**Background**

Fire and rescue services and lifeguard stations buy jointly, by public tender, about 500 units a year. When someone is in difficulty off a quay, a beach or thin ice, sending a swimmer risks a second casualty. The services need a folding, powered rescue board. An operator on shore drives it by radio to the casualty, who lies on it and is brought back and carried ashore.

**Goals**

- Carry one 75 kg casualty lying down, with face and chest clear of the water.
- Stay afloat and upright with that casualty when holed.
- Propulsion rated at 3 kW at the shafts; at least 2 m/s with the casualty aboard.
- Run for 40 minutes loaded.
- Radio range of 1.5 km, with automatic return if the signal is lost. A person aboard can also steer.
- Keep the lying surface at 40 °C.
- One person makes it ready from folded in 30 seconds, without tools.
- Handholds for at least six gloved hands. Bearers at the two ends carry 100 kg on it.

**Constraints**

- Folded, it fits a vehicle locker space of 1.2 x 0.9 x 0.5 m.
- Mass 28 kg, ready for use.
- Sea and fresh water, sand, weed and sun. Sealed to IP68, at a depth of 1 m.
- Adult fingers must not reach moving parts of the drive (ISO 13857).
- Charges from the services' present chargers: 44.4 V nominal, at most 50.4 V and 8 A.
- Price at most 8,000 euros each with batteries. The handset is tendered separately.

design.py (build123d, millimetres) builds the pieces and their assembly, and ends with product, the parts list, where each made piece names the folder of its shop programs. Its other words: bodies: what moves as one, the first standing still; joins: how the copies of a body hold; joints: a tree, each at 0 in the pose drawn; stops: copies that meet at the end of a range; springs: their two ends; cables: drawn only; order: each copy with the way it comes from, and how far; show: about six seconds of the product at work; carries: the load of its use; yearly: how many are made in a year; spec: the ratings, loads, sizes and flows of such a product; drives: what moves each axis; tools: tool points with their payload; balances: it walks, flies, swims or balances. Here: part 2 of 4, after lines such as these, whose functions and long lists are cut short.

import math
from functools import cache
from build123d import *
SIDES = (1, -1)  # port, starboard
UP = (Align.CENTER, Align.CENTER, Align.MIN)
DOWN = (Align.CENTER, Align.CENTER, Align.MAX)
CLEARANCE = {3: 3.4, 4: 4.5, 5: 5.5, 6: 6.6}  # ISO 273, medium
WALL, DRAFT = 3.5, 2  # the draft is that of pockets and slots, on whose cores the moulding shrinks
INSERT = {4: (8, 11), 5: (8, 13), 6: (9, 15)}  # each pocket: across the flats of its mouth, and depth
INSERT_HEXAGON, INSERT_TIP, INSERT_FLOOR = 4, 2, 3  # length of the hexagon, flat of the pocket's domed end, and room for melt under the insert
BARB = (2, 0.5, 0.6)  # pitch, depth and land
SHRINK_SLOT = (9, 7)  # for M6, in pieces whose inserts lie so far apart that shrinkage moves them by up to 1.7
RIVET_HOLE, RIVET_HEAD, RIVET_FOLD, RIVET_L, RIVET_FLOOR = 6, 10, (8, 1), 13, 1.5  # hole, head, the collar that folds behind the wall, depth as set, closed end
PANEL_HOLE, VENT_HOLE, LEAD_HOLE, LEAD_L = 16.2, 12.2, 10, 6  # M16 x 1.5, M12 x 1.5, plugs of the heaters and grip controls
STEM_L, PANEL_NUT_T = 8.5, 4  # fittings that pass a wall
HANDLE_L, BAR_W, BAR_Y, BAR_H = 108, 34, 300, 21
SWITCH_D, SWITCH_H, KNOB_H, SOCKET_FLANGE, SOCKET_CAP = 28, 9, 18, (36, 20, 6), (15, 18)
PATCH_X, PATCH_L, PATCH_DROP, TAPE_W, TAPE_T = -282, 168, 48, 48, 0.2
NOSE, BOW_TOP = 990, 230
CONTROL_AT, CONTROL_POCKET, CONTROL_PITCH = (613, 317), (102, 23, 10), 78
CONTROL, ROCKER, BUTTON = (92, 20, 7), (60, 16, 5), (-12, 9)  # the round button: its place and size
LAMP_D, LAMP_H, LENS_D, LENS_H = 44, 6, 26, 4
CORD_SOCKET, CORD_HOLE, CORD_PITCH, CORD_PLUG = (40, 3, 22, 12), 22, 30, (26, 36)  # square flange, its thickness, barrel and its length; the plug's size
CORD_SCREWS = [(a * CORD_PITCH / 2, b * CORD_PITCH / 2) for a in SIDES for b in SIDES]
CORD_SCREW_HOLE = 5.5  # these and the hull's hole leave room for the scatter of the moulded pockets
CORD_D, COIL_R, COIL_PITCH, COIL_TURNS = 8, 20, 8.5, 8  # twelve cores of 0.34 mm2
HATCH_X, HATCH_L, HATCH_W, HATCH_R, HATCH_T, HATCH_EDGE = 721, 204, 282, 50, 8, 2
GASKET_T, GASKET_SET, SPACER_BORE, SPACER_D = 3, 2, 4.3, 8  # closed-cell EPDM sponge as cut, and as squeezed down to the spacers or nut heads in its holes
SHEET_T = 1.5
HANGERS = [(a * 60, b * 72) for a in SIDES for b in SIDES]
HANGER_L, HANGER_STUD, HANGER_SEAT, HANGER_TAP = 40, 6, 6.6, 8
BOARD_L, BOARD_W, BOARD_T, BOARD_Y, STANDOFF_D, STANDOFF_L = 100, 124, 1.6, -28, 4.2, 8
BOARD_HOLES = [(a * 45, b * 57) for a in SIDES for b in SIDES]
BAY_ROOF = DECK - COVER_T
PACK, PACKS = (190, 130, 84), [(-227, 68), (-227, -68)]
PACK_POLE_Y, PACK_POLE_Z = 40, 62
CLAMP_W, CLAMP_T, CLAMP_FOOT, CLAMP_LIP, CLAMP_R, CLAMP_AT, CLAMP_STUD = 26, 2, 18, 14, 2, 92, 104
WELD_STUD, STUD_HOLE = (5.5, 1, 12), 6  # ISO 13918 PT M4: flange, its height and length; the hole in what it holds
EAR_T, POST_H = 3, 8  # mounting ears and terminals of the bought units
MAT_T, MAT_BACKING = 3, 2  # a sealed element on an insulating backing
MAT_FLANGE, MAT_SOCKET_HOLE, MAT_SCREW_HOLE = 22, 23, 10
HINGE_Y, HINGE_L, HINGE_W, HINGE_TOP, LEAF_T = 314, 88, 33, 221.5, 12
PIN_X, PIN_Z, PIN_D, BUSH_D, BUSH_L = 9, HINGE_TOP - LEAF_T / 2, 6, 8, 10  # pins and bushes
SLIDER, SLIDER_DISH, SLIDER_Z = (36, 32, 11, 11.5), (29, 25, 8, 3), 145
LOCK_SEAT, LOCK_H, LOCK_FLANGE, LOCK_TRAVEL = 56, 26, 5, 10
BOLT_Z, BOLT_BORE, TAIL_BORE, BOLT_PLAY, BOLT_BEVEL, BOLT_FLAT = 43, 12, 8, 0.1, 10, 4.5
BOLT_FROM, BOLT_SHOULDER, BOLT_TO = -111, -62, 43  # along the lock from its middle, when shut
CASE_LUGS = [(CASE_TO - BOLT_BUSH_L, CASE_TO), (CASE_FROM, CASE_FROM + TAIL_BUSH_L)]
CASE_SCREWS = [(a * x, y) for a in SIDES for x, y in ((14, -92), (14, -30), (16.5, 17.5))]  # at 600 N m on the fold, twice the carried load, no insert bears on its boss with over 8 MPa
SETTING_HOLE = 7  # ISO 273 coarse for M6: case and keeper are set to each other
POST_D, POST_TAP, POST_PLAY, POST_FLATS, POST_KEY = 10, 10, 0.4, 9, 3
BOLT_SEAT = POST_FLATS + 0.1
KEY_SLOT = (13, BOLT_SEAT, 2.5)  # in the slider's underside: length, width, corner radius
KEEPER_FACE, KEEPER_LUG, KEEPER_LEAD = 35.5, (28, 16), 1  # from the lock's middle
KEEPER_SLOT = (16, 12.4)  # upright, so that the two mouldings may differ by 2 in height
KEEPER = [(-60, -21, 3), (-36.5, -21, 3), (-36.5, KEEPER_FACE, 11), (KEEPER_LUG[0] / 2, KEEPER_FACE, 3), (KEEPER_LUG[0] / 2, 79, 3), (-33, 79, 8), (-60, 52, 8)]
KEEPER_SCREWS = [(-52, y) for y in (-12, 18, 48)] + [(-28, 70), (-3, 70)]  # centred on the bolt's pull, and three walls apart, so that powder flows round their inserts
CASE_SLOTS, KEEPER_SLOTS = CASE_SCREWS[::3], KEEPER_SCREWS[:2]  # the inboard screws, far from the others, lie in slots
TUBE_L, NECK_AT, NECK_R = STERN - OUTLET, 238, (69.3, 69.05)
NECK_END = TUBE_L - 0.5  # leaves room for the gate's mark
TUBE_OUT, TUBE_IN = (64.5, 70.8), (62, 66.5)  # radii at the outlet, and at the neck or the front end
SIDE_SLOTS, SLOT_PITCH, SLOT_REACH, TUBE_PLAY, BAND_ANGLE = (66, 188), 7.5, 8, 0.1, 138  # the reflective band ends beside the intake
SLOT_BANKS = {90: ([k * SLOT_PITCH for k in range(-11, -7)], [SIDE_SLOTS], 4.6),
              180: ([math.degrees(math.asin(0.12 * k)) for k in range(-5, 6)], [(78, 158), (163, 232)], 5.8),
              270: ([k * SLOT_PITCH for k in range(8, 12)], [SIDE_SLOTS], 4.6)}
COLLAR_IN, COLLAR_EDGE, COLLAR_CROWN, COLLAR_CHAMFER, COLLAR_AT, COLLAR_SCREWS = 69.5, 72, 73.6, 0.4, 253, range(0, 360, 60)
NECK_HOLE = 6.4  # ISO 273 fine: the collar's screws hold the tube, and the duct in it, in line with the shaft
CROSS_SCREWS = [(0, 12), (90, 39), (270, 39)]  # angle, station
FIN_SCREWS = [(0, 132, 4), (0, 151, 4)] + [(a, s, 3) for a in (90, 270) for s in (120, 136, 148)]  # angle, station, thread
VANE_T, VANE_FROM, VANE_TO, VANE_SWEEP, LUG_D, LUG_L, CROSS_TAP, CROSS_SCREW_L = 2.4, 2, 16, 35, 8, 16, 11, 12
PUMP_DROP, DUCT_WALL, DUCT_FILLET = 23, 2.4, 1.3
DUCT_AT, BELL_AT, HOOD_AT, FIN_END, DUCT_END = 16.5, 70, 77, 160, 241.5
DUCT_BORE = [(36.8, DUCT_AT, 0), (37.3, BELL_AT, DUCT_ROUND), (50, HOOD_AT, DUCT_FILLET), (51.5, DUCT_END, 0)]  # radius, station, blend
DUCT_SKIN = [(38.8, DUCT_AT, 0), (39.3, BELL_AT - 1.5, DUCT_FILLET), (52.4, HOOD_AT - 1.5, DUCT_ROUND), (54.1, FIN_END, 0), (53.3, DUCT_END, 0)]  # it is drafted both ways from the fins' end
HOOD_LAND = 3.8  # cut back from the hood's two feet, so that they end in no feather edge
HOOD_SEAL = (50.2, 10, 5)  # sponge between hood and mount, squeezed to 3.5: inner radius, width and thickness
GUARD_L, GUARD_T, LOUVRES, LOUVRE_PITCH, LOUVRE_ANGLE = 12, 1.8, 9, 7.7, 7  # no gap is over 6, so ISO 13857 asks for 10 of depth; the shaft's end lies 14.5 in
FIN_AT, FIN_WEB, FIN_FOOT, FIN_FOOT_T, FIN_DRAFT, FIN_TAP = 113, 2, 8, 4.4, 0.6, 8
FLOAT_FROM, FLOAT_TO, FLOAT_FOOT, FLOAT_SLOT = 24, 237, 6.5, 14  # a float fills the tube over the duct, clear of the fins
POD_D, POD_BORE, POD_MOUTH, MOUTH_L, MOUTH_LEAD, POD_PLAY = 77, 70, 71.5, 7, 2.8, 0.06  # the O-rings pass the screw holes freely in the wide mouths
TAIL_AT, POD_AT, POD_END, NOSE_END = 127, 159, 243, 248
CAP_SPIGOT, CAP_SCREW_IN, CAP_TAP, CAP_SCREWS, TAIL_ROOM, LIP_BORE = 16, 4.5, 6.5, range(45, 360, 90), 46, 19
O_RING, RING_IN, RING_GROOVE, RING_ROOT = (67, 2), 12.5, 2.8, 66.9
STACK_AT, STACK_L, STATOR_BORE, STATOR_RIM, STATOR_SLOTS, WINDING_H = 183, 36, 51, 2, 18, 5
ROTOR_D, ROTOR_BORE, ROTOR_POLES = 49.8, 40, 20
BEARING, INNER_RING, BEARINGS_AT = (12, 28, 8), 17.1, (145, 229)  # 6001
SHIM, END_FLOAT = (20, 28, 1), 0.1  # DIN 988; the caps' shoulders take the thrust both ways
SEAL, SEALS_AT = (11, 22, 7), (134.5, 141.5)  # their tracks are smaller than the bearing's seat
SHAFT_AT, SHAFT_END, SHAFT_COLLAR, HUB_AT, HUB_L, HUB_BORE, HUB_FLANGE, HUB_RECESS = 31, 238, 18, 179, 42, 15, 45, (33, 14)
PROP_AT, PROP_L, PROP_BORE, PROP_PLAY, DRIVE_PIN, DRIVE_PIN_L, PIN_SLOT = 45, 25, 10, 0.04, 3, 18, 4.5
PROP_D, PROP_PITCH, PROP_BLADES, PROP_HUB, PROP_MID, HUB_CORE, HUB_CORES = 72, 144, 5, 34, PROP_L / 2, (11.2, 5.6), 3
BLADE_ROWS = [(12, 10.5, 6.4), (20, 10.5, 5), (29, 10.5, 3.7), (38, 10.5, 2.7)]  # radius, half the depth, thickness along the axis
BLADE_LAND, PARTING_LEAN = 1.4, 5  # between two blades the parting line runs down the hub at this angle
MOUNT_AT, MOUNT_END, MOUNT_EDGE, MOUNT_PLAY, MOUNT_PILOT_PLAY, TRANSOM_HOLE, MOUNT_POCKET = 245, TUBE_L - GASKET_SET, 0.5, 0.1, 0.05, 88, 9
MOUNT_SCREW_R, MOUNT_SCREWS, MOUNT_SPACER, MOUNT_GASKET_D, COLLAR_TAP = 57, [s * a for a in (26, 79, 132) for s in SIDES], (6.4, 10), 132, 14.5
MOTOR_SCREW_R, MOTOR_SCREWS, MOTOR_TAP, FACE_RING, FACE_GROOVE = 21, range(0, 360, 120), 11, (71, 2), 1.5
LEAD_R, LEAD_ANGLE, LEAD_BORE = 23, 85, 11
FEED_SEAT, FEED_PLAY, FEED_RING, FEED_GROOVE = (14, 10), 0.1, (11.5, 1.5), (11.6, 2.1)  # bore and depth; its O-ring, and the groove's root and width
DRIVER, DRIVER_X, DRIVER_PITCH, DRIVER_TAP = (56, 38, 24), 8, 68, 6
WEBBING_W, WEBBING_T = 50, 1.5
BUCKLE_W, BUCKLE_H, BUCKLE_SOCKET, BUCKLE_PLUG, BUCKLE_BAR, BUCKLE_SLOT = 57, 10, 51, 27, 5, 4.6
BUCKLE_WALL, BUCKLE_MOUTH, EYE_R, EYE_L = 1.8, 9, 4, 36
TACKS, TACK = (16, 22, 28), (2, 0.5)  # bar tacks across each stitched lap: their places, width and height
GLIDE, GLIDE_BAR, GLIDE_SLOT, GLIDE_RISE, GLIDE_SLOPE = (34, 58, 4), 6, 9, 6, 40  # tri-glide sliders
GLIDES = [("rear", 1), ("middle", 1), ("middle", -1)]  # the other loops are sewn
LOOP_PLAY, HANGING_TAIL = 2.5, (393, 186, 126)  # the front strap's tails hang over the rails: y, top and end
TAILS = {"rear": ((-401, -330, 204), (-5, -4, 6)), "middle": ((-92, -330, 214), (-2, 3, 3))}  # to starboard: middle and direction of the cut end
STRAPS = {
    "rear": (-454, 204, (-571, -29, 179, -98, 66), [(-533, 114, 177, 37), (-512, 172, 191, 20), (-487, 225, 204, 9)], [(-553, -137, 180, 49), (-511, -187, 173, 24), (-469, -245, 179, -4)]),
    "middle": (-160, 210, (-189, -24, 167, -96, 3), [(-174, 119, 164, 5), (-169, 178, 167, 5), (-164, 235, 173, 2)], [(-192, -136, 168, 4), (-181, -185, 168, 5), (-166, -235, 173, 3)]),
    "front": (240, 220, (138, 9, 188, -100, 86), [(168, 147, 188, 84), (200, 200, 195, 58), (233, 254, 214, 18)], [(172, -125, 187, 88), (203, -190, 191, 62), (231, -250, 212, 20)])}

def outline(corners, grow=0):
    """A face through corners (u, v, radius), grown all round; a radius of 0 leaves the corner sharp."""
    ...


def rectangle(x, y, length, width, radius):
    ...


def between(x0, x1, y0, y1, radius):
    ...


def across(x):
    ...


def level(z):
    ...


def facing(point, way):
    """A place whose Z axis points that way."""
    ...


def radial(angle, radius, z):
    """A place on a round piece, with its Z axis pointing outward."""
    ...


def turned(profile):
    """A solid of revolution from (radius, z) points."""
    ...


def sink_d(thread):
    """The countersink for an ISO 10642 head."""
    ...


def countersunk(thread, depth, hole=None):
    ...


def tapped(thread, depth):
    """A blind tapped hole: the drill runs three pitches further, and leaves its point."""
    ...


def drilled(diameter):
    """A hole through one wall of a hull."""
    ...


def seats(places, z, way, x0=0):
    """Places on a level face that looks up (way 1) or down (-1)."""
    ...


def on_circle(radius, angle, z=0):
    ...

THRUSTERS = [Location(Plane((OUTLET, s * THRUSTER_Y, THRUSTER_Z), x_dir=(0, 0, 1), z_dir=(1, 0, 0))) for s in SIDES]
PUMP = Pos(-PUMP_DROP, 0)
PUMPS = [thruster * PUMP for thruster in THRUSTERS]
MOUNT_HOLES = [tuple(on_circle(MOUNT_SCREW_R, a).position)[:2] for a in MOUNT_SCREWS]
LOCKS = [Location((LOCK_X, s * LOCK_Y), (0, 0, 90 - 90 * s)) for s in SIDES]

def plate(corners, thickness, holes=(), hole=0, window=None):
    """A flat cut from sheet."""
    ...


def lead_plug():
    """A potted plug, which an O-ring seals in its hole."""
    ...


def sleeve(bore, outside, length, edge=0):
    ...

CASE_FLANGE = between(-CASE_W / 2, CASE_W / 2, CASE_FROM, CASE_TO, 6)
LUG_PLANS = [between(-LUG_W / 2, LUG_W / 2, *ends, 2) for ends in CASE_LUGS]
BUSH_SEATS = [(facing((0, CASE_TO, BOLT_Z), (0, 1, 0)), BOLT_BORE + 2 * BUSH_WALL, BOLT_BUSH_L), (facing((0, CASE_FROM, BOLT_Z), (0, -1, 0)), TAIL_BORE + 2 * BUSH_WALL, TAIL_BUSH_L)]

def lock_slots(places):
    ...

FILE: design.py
def make_lock_case():
    """A flange with two lugs; between them the bolt and its spring lie open, so that sand washes out."""
    with BuildPart() as case:
        with BuildSketch(level(LOCK_SEAT)):
            add(outline(CASE_FLANGE))
        extrude(amount=-LOCK_FLANGE)
        with BuildSketch(level(LOCK_SEAT)):
            add([outline(plan) for plan in LUG_PLANS])
        extrude(amount=-LOCK_H)
        with BuildSketch(level(LOCK_SEAT)):  # its ends stop the post
            SlotCenterToCenter(LOCK_TRAVEL, POST_D + POST_PLAY, rotation=90)
        extrude(amount=-LOCK_FLANGE, mode=Mode.SUBTRACT)
        add([turned([(0, 0), (d / 2 + 0.5, 0), (d / 2, -0.5), (d / 2, -length), (0, -length)]).moved(at) for at, d, length in BUSH_SEATS], mode=Mode.SUBTRACT)
        with Locations(*[(x, y, LOCK_SEAT) for x, y in CASE_SCREWS]):
            Hole(SETTING_HOLE / 2)
        extrude(lock_slots(CASE_SLOTS), amount=-LOCK_FLANGE, mode=Mode.SUBTRACT)
    return case.part


def bolt_profile():
    """From the tail to the tip, measured from the post."""
    r, tail = (BOLT_BORE - BOLT_PLAY) / 2, (TAIL_BORE - BOLT_PLAY) / 2
    heel, shoulder, tip = (y - LOCK_TRAVEL / 2 for y in (BOLT_FROM, BOLT_SHOULDER, BOLT_TO))
    return [(tail - 0.5, heel), (tail, heel + 0.5), (tail, shoulder), (r - 0.3, shoulder), (r, shoulder + 0.3), (r, tip - 0.5), (r - 0.5, tip)]


def make_lock_bolt():
    """The bolt lies along Y with its post at the origin; its bevel looks at -X, and its tail carries the spring."""
    points = bolt_profile()
    r, tip = points[-2][0], points[-1][1]
    with BuildPart() as bolt:
        with BuildSketch():
            Polygon((0, points[0][1]), *points, (0, tip), align=None)
        revolve(axis=Axis.Y)
        with BuildSketch():
            Polygon((-r - 1, tip - BOLT_BEVEL - 1), (BOLT_BEVEL - r + 1, tip + 1), (-r - 1, tip + 1), align=None)
        extrude(amount=r + 1, both=True, mode=Mode.SUBTRACT)
        with Locations(*[(0, 0, s * (BOLT_FLAT + 2)) for s in SIDES]):  # seats for the post and its screw: either way up, it serves either side
            Box(BOLT_BORE, BOLT_SEAT, 4, mode=Mode.SUBTRACT)
        Hole(CLEARANCE[5] / 2)
    return bolt.part


POST_L = SLIDER_Z + POST_KEY - BOLT_Z - BOLT_FLAT


def make_lock_post():
    ends = [Rot(180, 0, 0), Pos(0, 0, POST_L)]
    with BuildPart() as post:
        Cylinder(POST_D / 2, POST_L, align=UP)
        add([tapped(5, POST_TAP).moved(end) for end in ends], mode=Mode.SUBTRACT)
        with Locations(*[end * Pos(0, s * POST_FLATS) for end in ends for s in SIDES]):
            Box(POST_D, POST_FLATS, POST_KEY + 1, align=DOWN, mode=Mode.SUBTRACT)
    return post.part


def make_lock_slider():
    with BuildPart() as slider:
        add(plate(rectangle(0, 0, *SLIDER[:2], SLIDER[3]), SLIDER[2]))
        with BuildSketch(level(SLIDER[2])):  # finger dish
            add(outline(rectangle(0, 0, *SLIDER_DISH[:3])))
        extrude(amount=-SLIDER_DISH[3], mode=Mode.SUBTRACT)
        chamfer(slider.edges().group_by(Axis.Z)[-1], 0.8)
        with BuildSketch():
            add(outline(rectangle(0, 0, *KEY_SLOT)))
        extrude(amount=POST_KEY, mode=Mode.SUBTRACT)
        add(turned([(0, 0), (sink_d(5) / 2, 0), (CLEARANCE[5] / 2, (CLEARANCE[5] - sink_d(5)) / 2), (CLEARANCE[5] / 2, -SLIDER[2]), (0, -SLIDER[2])])
            .moved(Pos(0, 0, SLIDER[2] - SLIDER_DISH[3])), mode=Mode.SUBTRACT)
    return slider.part


KEEPER_LUG_PLAN = between(-KEEPER_LUG[0] / 2, KEEPER_LUG[0] / 2, KEEPER_FACE, KEEPER_FACE + KEEPER_LUG[1], 3)


def keeper_slot(side=1):
    with BuildSketch(Plane((0, side * KEEPER_FACE, BOLT_Z), (0, 0, 1), (0, -side, 0))) as slot:
        SlotOverall(*KEEPER_SLOT)
    return slot.sketch.face()


def make_port_keeper():
    with BuildPart() as keeper:
        with BuildSketch(level(LOCK_SEAT)):
            add(outline(KEEPER))
        extrude(amount=-LOCK_FLANGE)
        with BuildSketch(level(LOCK_SEAT)):
            add(outline(KEEPER_LUG_PLAN))
        extrude(amount=-LOCK_H)
        extrude(keeper_slot(), amount=-KEEPER_LUG[1], mode=Mode.SUBTRACT)
        chamfer(keeper.faces().filter_by(Plane.XZ).filter_by(lambda face: face.inner_wires()).sort_by(Axis.Y)[0].inner_wires()[0].edges(), KEEPER_LEAD)
        with Locations(*[(x, y, LOCK_SEAT) for x, y in KEEPER_SCREWS]):
            Hole(SETTING_HOLE / 2)
        extrude(lock_slots(KEEPER_SLOTS), amount=-LOCK_FLANGE, mode=Mode.SUBTRACT)
    return keeper.part


def make_starboard_keeper():
    with BuildPart() as keeper:
        add(make_port_keeper())
        mirror(about=Plane.XZ, mode=Mode.REPLACE)
    return keeper.part


# Thrusters: Z is the station, X points up; the pump's pieces are built round its own axis

def tube_out(station):
    return TUBE_OUT[0] + (TUBE_OUT[1] - TUBE_OUT[0]) * station / NECK_AT


def tube_in(station):
    return TUBE_IN[0] + (TUBE_IN[1] - TUBE_IN[0]) * station / TUBE_L


def on_tube(angle, station):
    return radial(angle, tube_out(station), station)


def intake_slots(way):
    """The slots that one slide of the mould forms."""
    angles, rows, width = SLOT_BANKS[way]
    middle, slots = (rows[0][0] + rows[-1][1]) / 2, []
    for angle in angles:
        at = radial(180 + angle, (tube_in(middle) + tube_out(middle)) / 2, 0).position
        for start, end in rows:
            with BuildPart() as slot:
                with BuildSketch(Plane(Pos(at) * radial(way, -SLOT_REACH, (start + end) / 2))):
                    SlotOverall(end - start, width - 0.2)
                extrude(amount=2 * SLOT_REACH, taper=-1)
            slots.append(slot.part)
    return slots


def plain_tube():
    with BuildPart() as tube:
        add(turned([(TUBE_IN[0], 0), (TUBE_OUT[0], 0), (TUBE_OUT[1], NECK_AT), (NECK_R[0], NECK_AT), (NECK_R[1], TUBE_L), (TUBE_IN[1], TUBE_L)]))
        split(bisect_by=level(NECK_END), keep=Keep.BOTTOM)
        fillet(tube.edges().group_by(Axis.Z)[0].sort_by(SortBy.RADIUS)[-1], 1)
    return tube.part


def make_thruster_tube():
    with BuildPart() as tube:
        add(plain_tube())
        add([slot for way in SLOT_BANKS for slot in intake_slots(way)], mode=Mode.SUBTRACT)
        add([countersunk(thread, 6).moved(on_tube(a, s)) for a, s, thread in FIN_SCREWS + [(a, s, 4) for a, s in CROSS_SCREWS]], mode=Mode.SUBTRACT)
        add([drilled(NECK_HOLE).moved(radial(a, NECK_R[0], COLLAR_AT)) for a in COLLAR_SCREWS], mode=Mode.SUBTRACT)
    return tube.part


def make_band():
    ends = (NECK_AT - TAPE_W, NECK_AT)
    with BuildPart() as band:
        with BuildSketch(Plane.XZ.rotated((0, 0, -BAND_ANGLE))):
            Polygon(*[(tube_out(s) + TAPE_T, s) for s in ends], *[(tube_out(s), s) for s in ends[::-1]], align=None)
        revolve(axis=Axis.Z, revolution_arc=2 * BAND_ANGLE)
    return band.part


def make_collar():
    with BuildPart() as collar:
        with BuildSketch(Plane.XZ):
            with BuildLine():
                Polyline((COLLAR_EDGE, NECK_AT), (COLLAR_IN + 0.5, NECK_AT), (COLLAR_IN, NECK_AT + 0.5), (COLLAR_IN, TUBE_L), (COLLAR_EDGE, TUBE_L))
                ThreePointArc((COLLAR_EDGE, TUBE_L), (COLLAR_CROWN, (NECK_AT + TUBE_L) / 2), (COLLAR_EDGE, NECK_AT))
            make_face()
        revolve(axis=Axis.Z)
        chamfer(collar.edges().filter_by(Plane.XY).filter_by(GeomType.CIRCLE).group_by(SortBy.RADIUS)[-1], COLLAR_CHAMFER)
        add([countersunk(6, 6).moved(radial(a, COLLAR_CROWN, COLLAR_AT)) for a in COLLAR_SCREWS], mode=Mode.SUBTRACT)
    return collar.part


def astern_of_cross():
    """All that lies behind the leading edges: beside the pump, the level vanes sweep forward to the lugs for their screws."""
    far, top = TUBE_OUT[1] + 40, CROSS_SCREWS[-1][1] + LUG_D / 2
    edge = [(VANE_SWEEP, VANE_TO), (tube_in(0) - LUG_L - 2, top), (far, top)]
    with BuildPart() as room:
        with BuildSketch(Plane.YZ):
            Polygon(*[(-y, s) for y, s in edge[::-1]], *edge, (far, -far), (-far, -far), align=None)
        extrude(amount=far, both=True)
    return room.part


def tube_room(start, end):
    """What a piece that lies in the tube may fill."""
    return turned([(0, start), (tube_in(start) - TUBE_PLAY, start), (tube_in(end) - TUBE_PLAY, end), (0, end)])


def moulded_cross():
    top, r = CROSS_SCREWS[-1][1] + LUG_D, LUG_D / 2
    with BuildPart() as cross:
        with BuildSketch(level(VANE_FROM)):
            Rectangle(2 * TUBE_OUT[1], VANE_T - 0.6)
            Rectangle(VANE_T - 0.6, 2 * TUBE_OUT[1])
        extrude(amount=top - VANE_FROM, taper=-0.6)
        for angle, station in CROSS_SCREWS:  # lugs for the screws
            with BuildSketch(Plane(radial(angle, tube_in(0) - LUG_L, station))):
                add(outline([(r, r, r - 0.2), (-LUG_D, r + 0.2, 0), (-LUG_D, -r - 0.2, 0), (r, -r, r - 0.2)]))
            extrude(amount=LUG_L + 2)
        add(astern_of_cross(), mode=Mode.INTERSECT)
        add(tube_room(0, top), mode=Mode.INTERSECT)
    return cross.part


def make_outlet_cross():
    with BuildPart() as cross:
        add(moulded_cross())
        add([tapped(4, CROSS_TAP).moved(radial(a, tube_in(s), s)) for a, s in CROSS_SCREWS], mode=Mode.SUBTRACT)
    return cross.part


def round_pump(profile):
    with BuildPart() as body:
        with BuildSketch(Plane.XZ):
            add(outline([(0, profile[0][1], 0), *profile, (0, profile[-1][1], 0)]))
        revolve(axis=Axis.Z)
    return body.part.moved(PUMP)


def duct_room():
    """The impeller's casing, its bell mouth, and the hood, which is open to the bottom slots."""
    with BuildPart() as room:
        for r, s, _ in DUCT_BORE[2:]:
            with BuildSketch(level(s)):
                add(outline(between(-2 * TUBE_OUT[1], -PUMP_DROP, HOOD_LAND - r, r - HOOD_LAND, 0)))
        loft(ruled=True)
        add(round_pump(DUCT_BORE))
    return room.part


def fin(angle, hand):
    """A web from the hood to the tube, with a foot beside it for the screws."""
    edge, root = FIN_FOOT / 2, PROP_D / 2 - PUMP_DROP
    with BuildPart() as rib:
        for s in (FIN_AT, FIN_END):
            more = (s - FIN_AT) * math.tan(math.radians(FIN_DRAFT))
            foot, far = tube_in(FIN_AT) - FIN_FOOT_T - more, TUBE_OUT[1]
            corners = [(root, edge - FIN_WEB / 2 - more), (foot, edge - FIN_WEB / 2 - more), (foot, -edge - more), (far, -edge - more),
                       (far, edge + FIN_WEB / 2 + more), (root, edge + FIN_WEB / 2 + more)]
            with BuildSketch(level(s)):
                add(outline([(u, hand * v, 0) for u, v in corners]).rotate(Axis.Z, angle))
        loft(ruled=True)
    return rib.part


def louvre_ends():
    """The middle of each louvre's aft edge and of its forward edge, as (height, station), from the lowest up."""
    rise = GUARD_L * math.tan(math.radians(LOUVRE_ANGLE))
    middles = [(k - (LOUVRES - 1) / 2) * LOUVRE_PITCH - PUMP_DROP for k in range(LOUVRES)]
    return [((x + rise / 2, DUCT_AT), (x - rise / 2, DUCT_AT + GUARD_L)) for x in middles]


def guard():
    """Level louvres on an upright bar."""
    half, reach = GUARD_T / 2, DUCT_BORE[0][0] + DUCT_WALL / 2
    with BuildPart() as grille:
        with BuildSketch(Plane.XZ):
            for (x0, s0), (x1, s1) in louvre_ends():
                Polygon((x0 - half, s0), (x0 + half, s0), (x1 + half, s1), (x1 - half, s1), align=None)
        extrude(amount=reach + 1, both=True)
        with BuildSketch(Plane(PUMP * Pos(0, 0, DUCT_AT))):
            Rectangle(2 * reach + 2, DUCT_WALL)
        extrude(amount=GUARD_L, taper=0.6)
        add(round_pump([(reach, DUCT_AT, 0), (reach, BELL_AT, 0)]), mode=Mode.INTERSECT)
    return grille.part


def moulded_duct():
    with BuildPart() as duct:
        add(round_pump(DUCT_SKIN[:-1]))
        add([fin(0, 1), fin(90, 1), fin(270, -1)])
        fillet(duct.edges(Select.NEW).filter_by(lambda edge: edge.center().Z < FIN_END - 1), DUCT_FILLET)
        add(round_pump(DUCT_SKIN[-2:]))
        add(tube_room(DUCT_AT, DUCT_END), mode=Mode.INTERSECT)
        add(duct_room(), mode=Mode.SUBTRACT)
        add(guard())
    return duct.part


def make_pump_duct():
    with BuildPart() as duct:
        add(moulded_duct())
        add([Solid.make_cylinder(thread / 2, FIN_TAP + 1, level(-FIN_TAP)).moved(radial(a, tube_in(s), s)) for a, s, thread in FIN_SCREWS], mode=Mode.SUBTRACT)
    return duct.part


def make_hood_seal():
    inner, wide, thick = HOOD_SEAL
    with BuildPart() as strip:
        add(sleeve(2 * inner, 2 * (inner + wide), thick).moved(PUMP * Pos(0, 0, MOUNT_AT - thick)))
        add(tube_room(FIN_END, TUBE_L), mode=Mode.INTERSECT)
    return strip.part


def make_tube_float():
    """It lies on the duct like a saddle, with a slot round the top fin."""
    with BuildPart() as saddle:
        with BuildSketch(across(FLOAT_FOOT)):
            add(outline(between(-TUBE_OUT[1], TUBE_OUT[1], FLOAT_FROM, FLOAT_TO, 0)))
        extrude(amount=TUBE_OUT[1], taper=1)
        with BuildSketch(across(TUBE_OUT[1])):
            add(outline(between(-FLOAT_SLOT / 2, FLOAT_SLOT / 2, FIN_AT - 2, FIN_END + 2, 3)))
        extrude(amount=-TUBE_OUT[1], taper=-1, mode=Mode.SUBTRACT)
        add(tube_room(0, TUBE_L), mode=Mode.INTERSECT)
        add(round_pump(DUCT_SKIN), mode=Mode.SUBTRACT)
    return saddle.part

CAP_STATIONS = (POD_AT + CAP_SCREW_IN, POD_END - CAP_SCREW_IN)
CAP_PLACES = [radial(a, POD_D / 2, s) for s in CAP_STATIONS for a in CAP_SCREWS]


def mouth(face, way):
    """An end of the housing's bore, from its face inward; a cone of 15 degrees leads the O-ring in."""
    return [(POD_MOUTH / 2 + 0.3, face), (POD_MOUTH / 2, face + way * 0.3), (POD_MOUTH / 2, face + way * MOUTH_L), (POD_BORE / 2, face + way * (MOUTH_L + MOUTH_LEAD))]


def make_motor_housing():
    with BuildPart() as housing:
        add(turned([(POD_D / 2, POD_AT), (POD_D / 2, POD_END), *mouth(POD_END, -1), *mouth(POD_AT, 1)[::-1]]))
        add([countersunk(3, 5).moved(at) for at in CAP_PLACES], mode=Mode.SUBTRACT)
    return housing.part


def spigot(face, way, end):
    """A cap's stepped spigot with its O-ring groove, from the housing's face inward."""
    wide, r, step, ring = (POD_MOUTH - POD_PLAY) / 2, (POD_BORE - POD_PLAY) / 2, face + way * MOUTH_L, face + way * RING_IN
    a, b = ring - way * RING_GROOVE / 2, ring + way * RING_GROOVE / 2
    return [(wide, face), (wide, step), (r, step + way * (wide - r)), (r, a), (RING_ROOT / 2, a), (RING_ROOT / 2, b), (r, b), (r, end - way * 0.5), (r - 0.5, end)]


def tail_outside():
    return [(PROP_HUB / 2 - 3, TAIL_AT), (PROP_HUB / 2 + 2, TAIL_AT + 8), (POD_D / 2, POD_AT - 4), (POD_D / 2, POD_AT), *spigot(POD_AT, 1, STACK_AT)]


SHIM_AT = BEARINGS_AT[0] - END_FLOAT - SHIM[2]


def tail_inside():
    """From the stator's shoulder aft: rooms for the windings and the shaft, the bearing seat, and the seat of both seals."""
    seat, room = BEARING[1] / 2, BEARINGS_AT[0] + BEARING[2] + 2
    return [(POD_BORE / 2 - STATOR_RIM, STACK_AT), (POD_BORE / 2 - STATOR_RIM, POD_AT + CAP_SPIGOT), (TAIL_ROOM / 2, POD_AT + CAP_SPIGOT), (TAIL_ROOM / 2, room),
            (seat + 0.5, room), (seat, room - 0.5), (seat, SHIM_AT), (LIP_BORE / 2, SHIM_AT), (LIP_BORE / 2, SEALS_AT[1]), (SEAL[1] / 2, SEALS_AT[1]),
            (SEAL[1] / 2, TAIL_AT + 1), (SEAL[1] / 2 + 0.35, TAIL_AT)]


def make_tail_cap():
    with BuildPart() as cap:
        add(turned(tail_outside() + tail_inside()))
        add([tapped(3, CAP_TAP).moved(radial(a, POD_MOUTH / 2, CAP_STATIONS[0])) for a in CAP_SCREWS], mode=Mode.SUBTRACT)
    return cap.part


def nose_outside():
    """Its rebate and the mount's recess make the groove of the face O-ring."""
    rebate = NOSE_END - FACE_GROOVE
    return [(FACE_RING[0] / 2, NOSE_END), (FACE_RING[0] / 2, rebate), (POD_D / 2, rebate), (POD_D / 2, POD_END), *spigot(POD_END, -1, POD_END - CAP_SPIGOT)]


def nose_inside():
    """The bearing seat, whose shoulder takes the thrust."""
    seat, start, shoulder = BEARING[1] / 2, POD_END - CAP_SPIGOT, BEARINGS_AT[1] + BEARING[2]
    return [(seat + 0.5, start), (seat, start + 0.5), (seat, shoulder), (SEAL[1] / 2, shoulder), (SEAL[1] / 2, shoulder + 3), (0, shoulder + 3)]


MOTOR_PLACES, LEAD_PLACE = [on_circle(MOTOR_SCREW_R, a) for a in MOTOR_SCREWS], on_circle(LEAD_R, LEAD_ANGLE)


def make_nose_cap():
    with BuildPart() as cap:
        add(turned([(0, NOSE_END)] + nose_outside() + nose_inside()))
        add([tapped(3, CAP_TAP).moved(radial(a, POD_MOUTH / 2, CAP_STATIONS[1])) for a in CAP_SCREWS], mode=Mode.SUBTRACT)
        add([tapped(4, MOTOR_TAP).moved(at * Pos(0, 0, NOSE_END)) for at in MOTOR_PLACES], mode=Mode.SUBTRACT)
        with Locations(LEAD_PLACE * Pos(0, 0, NOSE_END)):
            Hole(LEAD_BORE / 2)
            r, deep = FEED_SEAT[0] / 2, FEED_SEAT[1]  # seat of the feedthrough, with its lead-in
            add(turned([(0, 0), (r + 0.6, 0), (r, -0.6), (r, -deep), (0, -deep - 0.6 * r)]), mode=Mode.SUBTRACT)
    return cap.part


MOUNT_FLOOR = MOUNT_END - MOUNT_POCKET
MOTOR_SEATS = [PUMP * at * Pos(0, 0, MOUNT_FLOOR) for at in MOTOR_PLACES]
DRIVER_PLACE = Location((DRIVER_X, 0, MOUNT_FLOOR), (0, 0, 90))
DRIVER_EARS = [DRIVER_PLACE * Pos(s * DRIVER_PITCH / 2, 0) for s in SIDES]


def mount_profile():
    """The rim has the tube's taper; the pocket opens into the hull."""
    aft, fore = (tube_in(s) - MOUNT_PLAY for s in (MOUNT_AT + MOUNT_EDGE, MOUNT_END))
    return [(aft - MOUNT_EDGE, MOUNT_AT), (aft, MOUNT_AT + MOUNT_EDGE), (fore, MOUNT_END), (TRANSOM_HOLE / 2, MOUNT_END), (TRANSOM_HOLE / 2, MOUNT_FLOOR)]


def mount_slots():
    """They lie radially, so the mount stays centred however much the transom has shrunk."""
    with BuildSketch(level(MOUNT_AT)) as slots:
        with Locations(*[on_circle(MOUNT_SCREW_R, a) for a in MOUNT_SCREWS]):
            SlotOverall(*SHRINK_SLOT)
    return slots.sketch


def make_thruster_mount():
    with BuildPart() as mount:
        add(turned([(0, MOUNT_AT), *mount_profile(), (0, MOUNT_FLOOR)]))
        r = POD_D / 2 + MOUNT_PILOT_PLAY  # pilot of the motor
        add(turned([(0, MOUNT_AT), (r + 0.3, MOUNT_AT), (r, MOUNT_AT + 0.3), (r, NOSE_END), (0, NOSE_END)]).moved(PUMP), mode=Mode.SUBTRACT)
        extrude(mount_slots(), amount=MOUNT_END - MOUNT_AT, mode=Mode.SUBTRACT)
        with Locations(PUMP * LEAD_PLACE * Pos(0, 0, MOUNT_END)):
            Hole(LEAD_BORE / 2)
        add([countersunk(4, MOUNT_POCKET).moved(at) for at in MOTOR_SEATS], mode=Mode.SUBTRACT)
        add([tapped(3, DRIVER_TAP).moved(at) for at in DRIVER_EARS], mode=Mode.SUBTRACT)
        add([tapped(6, COLLAR_TAP).moved(radial(a, tube_in(COLLAR_AT), COLLAR_AT)) for a in COLLAR_SCREWS], mode=Mode.SUBTRACT)
    return mount.part


def make_mount_gasket():
    with BuildPart() as gasket:
        add(sleeve(TRANSOM_HOLE, MOUNT_GASKET_D, GASKET_T))
        with Locations(*MOUNT_HOLES):
            Hole(MOUNT_SPACER[1] / 2)
    return gasket.part


def shaft_profile():
    """From the propeller's nut forward: M8 thread, propeller seat, seal tracks, bearing seat, collar, hub seat, bearing seat."""
    prop, track, journal, body, hub = (PROP_BORE - PROP_PLAY) / 2, SEAL[0] / 2, BEARING[0] / 2 + 0.005, HUB_BORE / 2 - 0.2, HUB_BORE / 2 + 0.025
    seat_at, shoulder, tail, hub_end = PROP_AT + 1, PROP_AT + PROP_L, BEARINGS_AT[0] + BEARING[2], HUB_AT + HUB_L - HUB_RECESS[1]
    return [(3.2, SHAFT_AT), (4, SHAFT_AT + 0.8), (4, seat_at), (prop - 0.5, seat_at), (prop, seat_at + 0.5), (prop, shoulder), (track, shoulder + 2),
            (track, BEARINGS_AT[0] - 2), (journal, BEARINGS_AT[0]), (journal, tail), (body, tail), (body, HUB_AT - 4), (SHAFT_COLLAR / 2, HUB_AT - 4),
            (SHAFT_COLLAR / 2, HUB_AT), (hub, HUB_AT), (hub, hub_end), (body, hub_end + 1), (body, BEARINGS_AT[1]), (journal, BEARINGS_AT[1]),
            (journal, SHAFT_END - 0.5), (journal - 0.5, SHAFT_END)]


DRIVE_PIN_AT = radial(0, 0, PROP_AT + PROP_L - PIN_SLOT + DRIVE_PIN / 2)


def make_shaft():
    with BuildPart() as shaft:
        add(turned([(0, SHAFT_AT), *shaft_profile(), (0, SHAFT_END)]))
        with Locations(DRIVE_PIN_AT):
            Hole(DRIVE_PIN / 2)
    return shaft.part


def hub_profile():
    """Flange and bonding seat of the magnet ring, and the recess toward the nose."""
    seat, end = (ROTOR_BORE - 0.04) / 2, HUB_AT + HUB_L
    return ([(HUB_FLANGE / 2, HUB_AT), (HUB_FLANGE / 2, STACK_AT), (seat, STACK_AT), (seat, end - 0.5), (seat - 0.5, end)],
            [(HUB_RECESS[0] / 2, end), (HUB_RECESS[0] / 2, end - HUB_RECESS[1]), (HUB_BORE / 2, end - HUB_RECESS[1]), (HUB_BORE / 2, HUB_AT + 0.5), (HUB_BORE / 2 + 0.5, HUB_AT)])


def make_rotor_hub():
    outside, inside = hub_profile()
    return turned(outside + inside)


def half_chord(radius, depth, hand):
    """Half the width in plan of a blade section on the pitch helix."""
    return hand * depth * 2 * math.pi * radius / PROP_PITCH


def under_blades(hand, reach=PROP_D / 2):
    """The room behind the blades, up to their chords, out to that radius."""
    root, depth, _ = BLADE_ROWS[0]
    h, lean = 1.15 * depth, hand * math.tan(math.radians(PARTING_LEAN))
    with BuildPart() as ramp:
        for radius in (root, reach):
            w = half_chord(radius, h, hand)
            with BuildSketch(across(radius)):
                add(outline([(-w, -h, 0), (w, h, 0), (w + lean * (PROP_L + h), -PROP_L, 0), (-w - lean * (PROP_L - h), -PROP_L, 0)]))
        loft(ruled=True)
    return [ramp.part.rotate(Axis.Z, 360 * k / PROP_BLADES) for k in range(PROP_BLADES)]


def hub_cores():
    """What thins the propeller's hub from astern, and cores its bore."""
    with BuildPart() as cores:
        with BuildSketch(level(-PROP_MID)):
            with PolarLocations(0, HUB_CORES):
                SlotArc(Edge.make_circle(HUB_CORE[0], start_angle=-40, end_angle=40), HUB_CORE[1])
        extrude(amount=PROP_L - PIN_SLOT - 2.5, taper=1)
        with BuildSketch(level(-PROP_MID)):
            Circle(PROP_BORE / 2 - 0.2)
        extrude(amount=PROP_L - PIN_SLOT, taper=0.7)
    return cores.part


def moulded_propeller(hand):
    """An axial pump's impeller with lens-section blades of constant pitch; hand 1 is right-handed. The middle of the hub is at the origin."""
    with BuildPart() as blade:
        for radius, depth, thick in BLADE_ROWS:
            w, land = half_chord(radius, depth, hand), BLADE_LAND / 2
            with BuildSketch(across(radius)):
                with BuildLine():
                    for s in SIDES:
                        ThreePointArc((-w, s * land - depth), (0, s * thick / 2), (w, s * land + depth))
                        Line((s * w, s * depth - land), (s * w, s * depth + land))
                make_face()
        loft()
        Cylinder(PROP_D / 2, PROP_L, mode=Mode.INTERSECT)
    with BuildPart() as propeller:
        Cone(PROP_HUB / 2 + 0.1, PROP_HUB / 2 + 0.6, PROP_L)  # behind each blade the hub draws astern
        add(Compound(under_blades(hand)), mode=Mode.INTERSECT)
        Cone(PROP_HUB / 2, PROP_HUB / 2 - 0.5, PROP_L)
        with PolarLocations(0, PROP_BLADES):
            add(blade.part)
        add(hub_cores(), mode=Mode.SUBTRACT)
        with BuildSketch(level(PROP_MID)):  # slot for the drive pin, and a pocket on each side of it
            SlotOverall(2 * HUB_CORE[0] + HUB_CORE[1], DRIVE_PIN + 0.25)
            Circle(PROP_BORE / 2 - 0.1)
            with PolarLocations(0, 2):
                SlotArc(Edge.make_circle(HUB_CORE[0], start_angle=36, end_angle=144), HUB_CORE[1])
        extrude(amount=-PIN_SLOT, taper=1, mode=Mode.SUBTRACT)
    return propeller.part


def make_propeller(hand):
    with BuildPart() as propeller:
        add(moulded_propeller(hand))
        Hole(PROP_BORE / 2)
    return propeller.part


def make_right_propeller():
    return make_propeller(1)


def make_left_propeller():
    return make_propeller(-1)


# Bought units

def make_stator():
    """The lamination stack stands on z = 0, with the end turns of its coils above and below."""
    with BuildPart() as stator:
        add(sleeve(STATOR_BORE + 2.6, POD_BORE - 2 * STATOR_RIM - 2, STACK_L + 2 * WINDING_H, 1.5).moved(Pos(0, 0, -WINDING_H)))
        with PolarLocations(POD_BORE / 2, STATOR_SLOTS):
            Box(POD_BORE - STATOR_BORE, 1, 2 * (STACK_L + WINDING_H), mode=Mode.SUBTRACT)
        add(sleeve(STATOR_BORE, POD_BORE - 0.05, STACK_L))
        with PolarLocations(STATOR_BORE / 2, STATOR_SLOTS):  # slot mouths between the teeth
            Box(2.4, 1.2, STACK_L, align=UP, mode=Mode.SUBTRACT)
    return stator.part


def make_rotor():
    with BuildPart() as rotor:
        add(sleeve(ROTOR_BORE, ROTOR_D, STACK_L))
        with PolarLocations(ROTOR_D / 2, ROTOR_POLES):  # gaps between the magnets
            Box(5, 0.6, STACK_L, align=UP, mode=Mode.SUBTRACT)
    return rotor.part


def make_shaft_seal():
    """The lip opens toward +Z."""
    r, h, w = SEAL[0] / 2, (SEAL[1] - SEAL[0]) / 2, SEAL[2]
    ring = [(0.93, 0), (1, 0.1), (1, 0.9), (0.93, 1), (0.76, 1), (0.72, 0.95), (0.72, 0.28)]
    lip = [(0.3, 0.28), (0.25, 0.42), (0.38, 0.6), (0.36, 0.88), (0.23, 0.95), (0, 0.72), (0.205, 0.28), (0.22, 0)]
    return turned([(r + a * h, b * w) for a, b in ring] + [(r + a * w, b * w) for a, b in lip])


def make_o_ring(bore, cord):
    with BuildPart() as ring:
        Torus((bore + cord) / 2, cord / 2)
    return ring.part


def hexagon(flats, height, z=0):
    with BuildPart() as prism:
        with BuildSketch(level(z)):
            RegularPolygon(flats / 2, 6, major_radius=False)
        extrude(amount=height)
        corner, bevel = flats * 0.58, flats * 0.045
        add(turned([(0, z), (flats / 2, z), (corner, z + bevel), (corner, z + height - bevel), (flats / 2, z + height), (0, z + height)]), mode=Mode.INTERSECT)
    return prism.part


def shank(thread, top, length):
    r, tip = thread / 2, thread / 10
    return [(r, top), (r, tip - length), (r - tip, -length), (0, -length)]


def screw(profile, key, top, deep):
    with BuildPart() as bolt:
        add(turned(profile))
        with BuildSketch(level(top)):
            RegularPolygon(key / 2, 6, major_radius=False)
        extrude(amount=-deep, mode=Mode.SUBTRACT)
    return bolt.part


def make_countersunk_screw(thread, length):  # ISO 10642
    return screw([(0, 0), (1.12 * thread, 0), *shank(thread, -0.62 * thread, length)], {3: 2, 4: 2.5, 5: 3, 6: 4}[thread], 0, 0.44 * thread)


def make_cap_screw(thread, length):  # ISO 4762
    r = {4: 3.5, 5: 4.25, 6: 5}[thread]
    return screw([(0, thread), (r - 0.4, thread), (r, thread - 0.4), (r, 0), *shank(thread, 0, length)], thread - 1, thread, 0.55 * thread)


def make_button_screw(thread, length):  # ISO 7380
    dome = [(r * thread, z * thread) for r, z in ((0, 0.55), (0.39, 0.55), (0.66, 0.41), (0.86, 0.22), (0.95, 0.08), (0.95, 0))]
    return screw(dome + shank(thread, 0, length), {3: 2, 4: 2.5, 5: 3}[thread], 0.55 * thread, 0.35 * thread)


def make_lock_nut(thread):  # ISO 10511
    flats, high, overall = {4: (7, 3.2, 5), 8: (13, 6.8, 9.2)}[thread]
    with BuildPart() as nut:
        add(hexagon(flats, high))
        with Locations((0, 0, high)):
            Cone(0.47 * flats, 0.4 * flats, overall - high, align=UP)
        Hole(thread / 2)
    return nut.part


def make_pin(diameter, length):
    r, end = diameter / 2, diameter / 10
    return turned([(0, 0), (r - end, 0), (r, end), (r, length - end), (r - end, length), (0, length)])


def make_insert(thread, length):
    return turned([(thread / 2, 0), (thread / 2 + 0.5, 0), (thread / 2 + 0.5, -length), (thread / 2, -length)])


def make_hull_insert(thread):
    # The barbs are 0.4 larger across than the pocket, and melt into its wall; they are drawn to that wall
    (flats, depth), (pitch, deep, land) = INSERT[thread], BARB
    crest, length = flats / 2 - 0.1, depth - INSERT_FLOOR
    barbs = [(r, -z - down) for z in range(INSERT_HEXAGON, length, pitch) for r, down in ((crest - deep, 0), (crest - deep, land), (crest, land), (crest, 2 * land))]
    with BuildPart() as insert:
        with BuildSketch():
            RegularPolygon(flats / 2, 6, major_radius=False)
        extrude(amount=-INSERT_HEXAGON)
        add(turned([(0, -INSERT_HEXAGON), *barbs, (crest - deep, -length), (0, -length)]))
        Hole(thread / 2)
    return insert.part


def make_rivet_nut():
    """As set in the wall. Its end is closed, so that no water follows the screw."""
    # The sealing ring is drawn as part of the head, and the knurl to the wall of its hole
    r, head, (fold, high) = RIVET_HOLE / 2, RIVET_HEAD / 2, RIVET_FOLD
    with BuildPart() as nut:
        add(turned([(0, GASKET_SET), (head, GASKET_SET), (head, 0), (r, 0), (r, -WALL), (fold / 2, -WALL), (fold / 2, -WALL - high), *shank(RIVET_HOLE, -WALL - high, RIVET_L)]))
        with Locations((0, 0, GASKET_SET)):
            Hole(2, GASKET_SET + RIVET_L - RIVET_FLOOR)
    return nut.part


def make_feedthrough():
    """Its groove lies at z = 0."""
    r, end, root, half = (FEED_SEAT[0] - FEED_PLAY) / 2, FEED_SEAT[1] / 2 - FEED_PLAY, FEED_GROOVE[0] / 2, FEED_GROOVE[1] / 2
    upper = [(root, half), (r, half), (r, end - 0.4), (r - 0.4, end), (0, end)]
    return turned([(radius, -z) for radius, z in upper[::-1]] + upper)


def make_weld_stud():
    flange, high, length = WELD_STUD
    r = flange / 2
    return turned([(0, 0), (r, 0), (r, high - 0.25), (r - 0.25, high), (1.77, high), (1.77, 2), (2, 2), (2, length - 0.4), (1.6, length), (0, length)])


def make_hanger():
    """A hexagon standoff M4: its stud points down, its thread opens upward."""
    with BuildPart() as hanger:
        add([hexagon(7, HANGER_L), turned([(0, 0), *shank(4, 0, HANGER_STUD)])])
        with Locations((0, 0, HANGER_L)):
            Hole(2, HANGER_TAP)
    return hanger.part


def stem(diameter):
    """The thread of a panel fitting, which passes the wall below z = 0."""
    # Each fitting is sold with a sealing ring in its flange, which is drawn as part of it
    return turned([(0, 0), *shank(diameter, 0, STEM_L)])


def make_panel_nut(thread):
    with BuildPart() as nut:
        add(hexagon(thread + 6, PANEL_NUT_T))
        Hole(thread / 2)
    return nut.part


def make_mat_socket():
    """It is potted, so the hull stays shut with the plug out."""
    r, top = LEAD_HOLE / 2, MAT_BACKING
    with BuildPart() as socket:
        add(stem(16))
        Cylinder(MAT_FLANGE / 2, top, align=UP)
        add(turned([(0, top), (r + 0.4, top), (r, top - 0.7), (r, top - LEAD_L), (0, top - LEAD_L)]), mode=Mode.SUBTRACT)
    return socket.part


def make_cord_socket():
    flange, thick, barrel, length = CORD_SOCKET
    with BuildPart() as socket:
        add([plate(rectangle(0, 0, flange, flange, 4), thick, CORD_SCREWS, CORD_SCREW_HOLE), stem(20)])
        Cylinder(barrel / 2, thick + length, align=UP)
    return socket.part


def make_cord_plug():
    """Its coupling ring screws onto the socket's barrel; its boot holds the cord."""
    (d, length), (_, _, barrel, deep) = CORD_PLUG, CORD_SOCKET
    return turned([(0, 0), (barrel / 2, 0), (barrel / 2, 2 - deep), (d / 2, 2 - deep), (d / 2, 4), (barrel / 2 - 1, 6), (barrel / 2 - 1, 14), (CORD_D / 2 + 2, length - deep), (0, length - deep)])


def make_vent():
    with BuildPart() as vent:
        add([stem(12), hexagon(17, 3), turned([(0, 3), (7.5, 3), (7.5, 4.5), (6, 6), (0, 6)])])
        with Locations((0, 0, 4)):
            Cylinder(2.5, STEM_L + 4, align=DOWN, mode=Mode.SUBTRACT)
    return vent.part


def make_drain():
    # The bung, with its finger grip, is drawn as part of its socket
    with BuildPart() as drain:
        add([stem(16), hexagon(22, 2.5), turned([(0, 2.5), (9, 2.5), (9, 4), (0, 4)])])
        with BuildSketch(level(4)):
            SlotOverall(16, 3)
        extrude(amount=4.5)
    return drain.part


def make_lamp():
    with BuildPart() as lamp:
        add(turned([(0, 0), (LAMP_D / 2, 0), (LAMP_D / 2, 3), (LENS_D / 2 + 2, LAMP_H), (0, LAMP_H)]))
        fillet(lamp.edges().filter_by(GeomType.CIRCLE).group_by(Axis.Z)[1], 2)
        add(stem(20))
    return lamp.part


def make_lens():
    with BuildPart() as lens:
        with Locations((0, 0, LAMP_H)):
            Cylinder(LENS_D / 2, LENS_H, align=UP)
        fillet(lens.edges().sort_by(Axis.Z)[-1], LENS_H - 0.5)
    return lens.part


def make_switch():
    with BuildPart() as switch:
        Cone(SWITCH_D / 2, SWITCH_D / 2 - 2, SWITCH_H, align=UP)
        fillet(switch.edges().sort_by(Axis.Z)[-1], 1.5)
        add(stem(16))
    return switch.part


def make_switch_knob():
    with BuildPart() as knob:
        with Locations((0, 0, SWITCH_H)):
            Cone(SWITCH_D / 2 - 3, SWITCH_D / 2 - 4, 5, align=UP)
        with BuildSketch(Plane.XZ):  # pointed wing
            Polygon((4 - SWITCH_D / 2, SWITCH_H), (SWITCH_D / 2 - 4, SWITCH_H), (SWITCH_D / 2 - 4, SWITCH_H + 8), (2, SWITCH_H + KNOB_H), (5 - SWITCH_D / 2, SWITCH_H + 6), align=None)
        extrude(amount=2, both=True)
    return knob.part


def make_charging_socket():
    with BuildPart() as socket:
        with BuildSketch():
            SlotOverall(*SOCKET_FLANGE[:2])
        extrude(amount=SOCKET_FLANGE[2])
        Cylinder(SOCKET_CAP[0] / 2, SOCKET_CAP[1], align=UP)  # sealing cap
        fillet(socket.edges().group_by(Axis.Z)[-1] + socket.faces().sort_by(Axis.Z)[-1].edges(), 2)
        add(stem(16))
    return socket.part


def make_grip_control():
    with BuildPart() as control:
        add(plate(rectangle(0, 0, *CONTROL[:2], 5), CONTROL[2]))
        fillet(control.edges().group_by(Axis.Z)[-1], 1)
        chamfer(control.edges().group_by(Axis.Z)[0], 1.5)
        add([countersunk(4, CONTROL[2]).moved(Pos(s * CONTROL_PITCH / 2, 0, CONTROL[2])) for s in SIDES], mode=Mode.SUBTRACT)
        with Locations(*[(s * CONTROL_PITCH / 2, 0) for s in SIDES]):  # it seats on the rivet nuts' heads
            Cylinder(RIVET_HEAD / 2 + 0.5, GASKET_SET, align=UP, mode=Mode.SUBTRACT)
        add(lead_plug())
    return control.part


def make_grip_rocker():
    long, wide, high = ROCKER
    with BuildPart() as rocker:
        with BuildSketch(Plane.XZ):
            add(outline([(-long / 2, 0, 0), (long / 2, 0, 0), (long / 2, high, 2), (0, high - 2, 10), (-long / 2, high, 2)]).moved(Pos(0, CONTROL[2])))
        extrude(amount=wide / 2, both=True)
        fillet(rocker.edges().filter_by(lambda edge: abs(edge.center().Y) > 1 and edge.center().Z > CONTROL[2] + 0.1), 1)
        with Locations((BUTTON[0], 0, CONTROL[2])):
            Cylinder(BUTTON[1] / 2, high + 0.5, align=UP)
        fillet(rocker.edges().sort_by(Axis.Z)[-1], 1)
    return rocker.part


def make_pack():
    """It is drawn standing on the face that looks at the cover."""
    with BuildPart() as pack:
        Box(*PACK, align=UP)
        with Locations(*[(s * PACK[0] / 2, 0) for s in SIDES]):  # grooves for the clamps
            Box(PACK[0] - 2 * CLAMP_AT, CLAMP_W + 0.4, PACK[2], align=UP, mode=Mode.SUBTRACT)
        fillet(pack.edges().filter_by(Axis.Y) + pack.edges().filter_by(Axis.X).filter_by(lambda edge: edge.length > CLAMP_W)
               + pack.edges().filter_by(Axis.Z).filter_by(lambda edge: abs(edge.center().Y) > CLAMP_W), 2)
        with Locations(*[facing((-PACK[0] / 2, s * PACK_POLE_Y, PACK_POLE_Z), (-1, 0, 0)) for s in SIDES]):  # sockets of the poles
            Cylinder(7, POST_H, align=UP)
    return pack.part


def eared_unit(size, pitch, posts, post_d, hole=STUD_HOLE):
    """A potted unit with a mounting ear at each end, and its terminals on top."""
    with BuildPart() as unit:
        Box(*size, align=UP)
        fillet(unit.edges().filter_by(lambda edge: edge.center().Z > 1), 2)
        with BuildSketch():
            SlotCenterToCenter(pitch, 10)
        extrude(amount=EAR_T)
        with Locations(*[(s * pitch / 2, 0, EAR_T) for s in SIDES]):
            Hole(hole / 2)
        with Locations(*[(x, y, size[2]) for x, y in posts]):
            Cylinder(post_d / 2, POST_H, align=UP)
    return unit.part


# Straps: two lengths of webbing, each looped round a handle.
# The webbing runs through the sliders and the plug's two slots, where its length is set; it is drawn with closed loops and sewn eyes

def make_buckle_socket():
    deep = BUCKLE_SOCKET - 1.6 * BUCKLE_BAR - BUCKLE_SLOT
    window, room = deep - BUCKLE_MOUTH, BUCKLE_H - 2 * BUCKLE_WALL
    with BuildPart() as socket:
        with BuildSketch():
            add(outline(between(-BUCKLE_SOCKET, 0, -BUCKLE_W / 2, BUCKLE_W / 2, 5)))
            with Locations(*[(-BUCKLE_MOUTH - 0.45 * window, s * 0.62 * BUCKLE_W) for s in SIDES]):  # bays where fingers reach the prongs
                Ellipse(0.42 * window, 0.27 * BUCKLE_W, mode=Mode.SUBTRACT)
        extrude(amount=BUCKLE_H / 2, both=True)
        with BuildSketch(Plane.XZ):
            half = [(0, BUCKLE_H / 2), (-0.7 * deep, BUCKLE_H / 2), (-BUCKLE_SOCKET, 0.22 * BUCKLE_H)]
            Polygon(*half, *[(x, -z) for x, z in half[::-1]], align=None)
        extrude(amount=BUCKLE_W, both=True, mode=Mode.INTERSECT)
        with Locations((-deep / 2, 0)):
            Box(deep, 0.84 * BUCKLE_W, room, mode=Mode.SUBTRACT)
        with Locations((-BUCKLE_MOUTH - 0.43 * window, 0)):
            Box(0.86 * window, BUCKLE_W + 1, room, mode=Mode.SUBTRACT)
        with Locations((BUCKLE_BAR + BUCKLE_SLOT / 2 - BUCKLE_SOCKET, 0)):
            Box(BUCKLE_SLOT, WEBBING_W + 1, BUCKLE_H, mode=Mode.SUBTRACT)
    return socket.part


def make_buckle_plug():
    tip, arm, barb = BUCKLE_SOCKET - 1.6 * BUCKLE_BAR - BUCKLE_SLOT - 1, 0.42 * BUCKLE_W - 0.2, -BUCKLE_MOUTH - 0.2
    belly = (barb - tip) / 2
    prong = [(1, arm - 5, 0), (1, arm, 0), (barb, arm, 0), (barb, BUCKLE_W / 2, 0), (belly, 0.48 * BUCKLE_W, 20), (-tip, 0.24 * BUCKLE_W, 0), (-tip, 0.17 * BUCKLE_W, 0), (belly, arm - 5, 0)]
    with BuildPart() as plug:
        with BuildSketch(Plane.XZ):
            half = [(0.1, BUCKLE_H / 2), (0.2 * BUCKLE_PLUG, BUCKLE_H / 2), (BUCKLE_PLUG, 0.2 * BUCKLE_H)]
            Polygon(*half, *[(x, -z) for x, z in half[::-1]], align=None)
        extrude(amount=BUCKLE_W / 2, both=True)
        fillet(plug.edges().group_by(Axis.X)[-1].filter_by(Axis.Z), 5)
        with BuildSketch():
            add([outline([(x, s * y, r) for x, y, r in prong]) for s in SIDES] + [outline(between(-0.8 * tip, 1, -3.5, 3.5, 0))])
        extrude(amount=BUCKLE_H / 2 - BUCKLE_WALL - 0.2, both=True)
        with Locations(*[(BUCKLE_PLUG - BUCKLE_BAR - BUCKLE_SLOT / 2 - k * (BUCKLE_BAR + BUCKLE_SLOT), 0) for k in (0, 1)]):
            Box(BUCKLE_SLOT, WEBBING_W + 1, BUCKLE_H, mode=Mode.SUBTRACT)
    return plug.part


def make_glide():
    with BuildPart() as glide:
        with BuildSketch(level(-GLIDE[2] / 2)):
            RectangleRounded(*GLIDE[:2], 4)
            with Locations(*[(s * (GLIDE_BAR + GLIDE_SLOT) / 2, 0) for s in SIDES]):
                RectangleRounded(GLIDE_SLOT, WEBBING_W + 3, 1.4, mode=Mode.SUBTRACT)
        extrude(amount=GLIDE[2])
        fillet(glide.edges().group_by(Axis.Z)[0] + glide.edges().group_by(Axis.Z)[-1], 1.1)
    return glide.part


def buckle_place(name):
    x, y, z, heading, lean = STRAPS[name][2]
    return Location((x, y, z), (0, 0, heading)) * Rot(lean, 0, 0)


def ring_of(corners):
    """Webbing laid round the corners, seen edge on."""
    return outline(corners, WEBBING_T) - outline(corners)


def handle_loop(name, side):
    """A loop, as seen to port in the YZ plane, and the middle and direction of the end that runs to the buckle."""
    top, t, half = STRAPS[name][1], WEBBING_T, BAR_W / 2 + LOOP_PLAY
    under = top - BAR_H - 0.3
    if (name, side) not in GLIDES:
        faces = [ring_of([(BAR_Y - half, under, 3), (BAR_Y + half, under, 3), (BAR_Y + half, top + 1, 6), (BAR_Y - half, top + 1, 5)])]
        if name == "front":
            wide, high, low = HANGING_TAIL
            with BuildSketch() as tail:
                with BuildLine():
                    FilletPolyline((BAR_Y + half + t / 2, top - 12), (BAR_Y + half + t / 2, high), (wide - 30, high), radius=10)
                    RadiusArc((wide - 30, high), (wide, high - 30), 30)
                    Line((wide, high - 30), (wide, low))
                trace(line_width=t)
            faces += tail.faces()
        return faces, Vector(BAR_Y - 8, top + 1 + t / 2), Vector(1, 0)
    way, apex = Vector(1, 0).rotate(Axis.Z, GLIDE_SLOPE), Vector(BAR_Y, top + GLIDE_RISE + GLIDE[2] + 0.3)
    eaves, out = apex.Y - half * way.Y / way.X, way.rotate(Axis.Z, 90)
    ring = ring_of([(BAR_Y - half, under, 3), (BAR_Y + half, under, 3), (BAR_Y + half, eaves, 5), (apex.X, apex.Y, 5), (BAR_Y - half, eaves, 5)])
    lead = [apex - way * along + out * (1 + up) for along, up in ((6, 0), (30, 0), (30, t), (6, t))]
    return [ring, outline([(p.X, p.Y, 0) for p in lead])], (lead[1] + lead[2]) / 2, way


def make_webbing(name, side):
    x, top, buckle, *ways = STRAPS[name]
    way, t = ways[side < 0], WEBBING_T
    bar = buckle_place(name) * (Pos(BUCKLE_BAR / 2 - BUCKLE_SOCKET, 0) * Rot(0, 0, 180) if side > 0 else Pos(BUCKLE_PLUG - BUCKLE_BAR / 2, 0))
    section = Plane((x, 0, 0), x_dir=(0, side, 0), z_dir=(side, 0, 0))
    loop, end, heading = handle_loop(name, side)
    points = [(bar * Pos(EYE_L, 0)).position, *(Vector(p[:3]) for p in way), section.from_local_coords(end)]
    path = Edge.make_spline(points, [Plane(bar).x_dir, Vector(0, side * heading.X, heading.Y)])
    marks, leans = [0, *(path.param_at_point(p) for p in points[1:-1]), 1], [buckle[4], *(p[3] for p in way), 0]
    with BuildPart() as webbing:
        for k in range(2 * len(points) - 1):
            at, lean = ((row[k // 2] + row[(k + 1) // 2]) / 2 for row in (marks, leans))
            with BuildSketch(Plane(Location(Plane(path @ at, Vector(0, 0, 1).cross(path % at), path % at)) * Rot(0, 0, -side * lean))):
                Rectangle(WEBBING_W, t)
        loft()
        with BuildSketch(Plane(bar * Rot(90, 0, 0))):  # the eye and its stitched lap
            add(ring_of([(-EYE_R, -EYE_R, EYE_R - 0.5), (4, -EYE_R, 8), (14, 0, 0.1), (4, EYE_R, 8), (-EYE_R, EYE_R, EYE_R - 0.5)]))
            add([outline(between(12, EYE_L - 3, -t, t, 0)), outline(between(12, EYE_L, -t / 2, t / 2, 0))])
            with Locations(*[(along, 0) for along in TACKS]):
                Rectangle(TACK[0], 2 * (t + TACK[1]))
        extrude(amount=WEBBING_W / 2, both=True)
        with BuildSketch(section):
            add(loop)
        extrude(amount=WEBBING_W / 2, both=True)
        if side < 0 and name in TAILS:  # gathered where it leaves the loop
            root = Vector(x + WEBBING_W / 2 - 3, -BAR_Y - BAR_W / 2 - LOOP_PLAY - t / 2, top - BAR_H / 2)
            tip, edge = map(Vector, TAILS[name])
            for plane, size in ((Plane(root, (0, 0, 1), (1, 0, 0)), (14, t - 0.4)), (Plane(tip, edge, edge.cross(tip - root).cross(edge)), (WEBBING_W, t))):
                with BuildSketch(plane):
                    Rectangle(*size)
            loft()
    return webbing.part


# Where everything sits. Port copies come before starboard ones

def raised(places, by):
    return [at * Pos(0, 0, by) for at in places]


def on_thrusters(*places):
    return [thruster * at for thruster in THRUSTERS for at in places]


def on_pumps(*places):
    return [pump * at for pump in PUMPS for at in places]


def station(s, way=1):
    return Location((0, 0, s), (90 - 90 * way, 0, 0))


def hung(*places):
    """Places on the underside of the bay cover."""
    return seats(places, BAY_ROOF, -1)


PIN_L = HINGE_W - 1
PINS = [facing((a * PIN_X, s * HINGE_Y, PIN_Z), (0, 1, 0)) for a in (-1, 1) for s in SIDES]
POSTS = [lock * Pos(0, LOCK_TRAVEL / 2) for lock in LOCKS]
SPRINGS = [lock * facing((0, CASE_LUGS[1][1], BOLT_Z), (0, 1, 0)) for lock in LOCKS]
HATCH_Z = BOW_TOP + GASKET_SET
TRAY_Z = HATCH_Z - HANGER_L - SHEET_T
HANGER_SEATS = seats(HANGERS, HATCH_Z, -1, HATCH_X)
BOARD_AT = Pos(HATCH_X, BOARD_Y, TRAY_Z + STANDOFF_L)

STANDOFFS = seats([(x, BOARD_Y + y) for x, y in BOARD_HOLES], TRAY_Z, 1, HATCH_X)
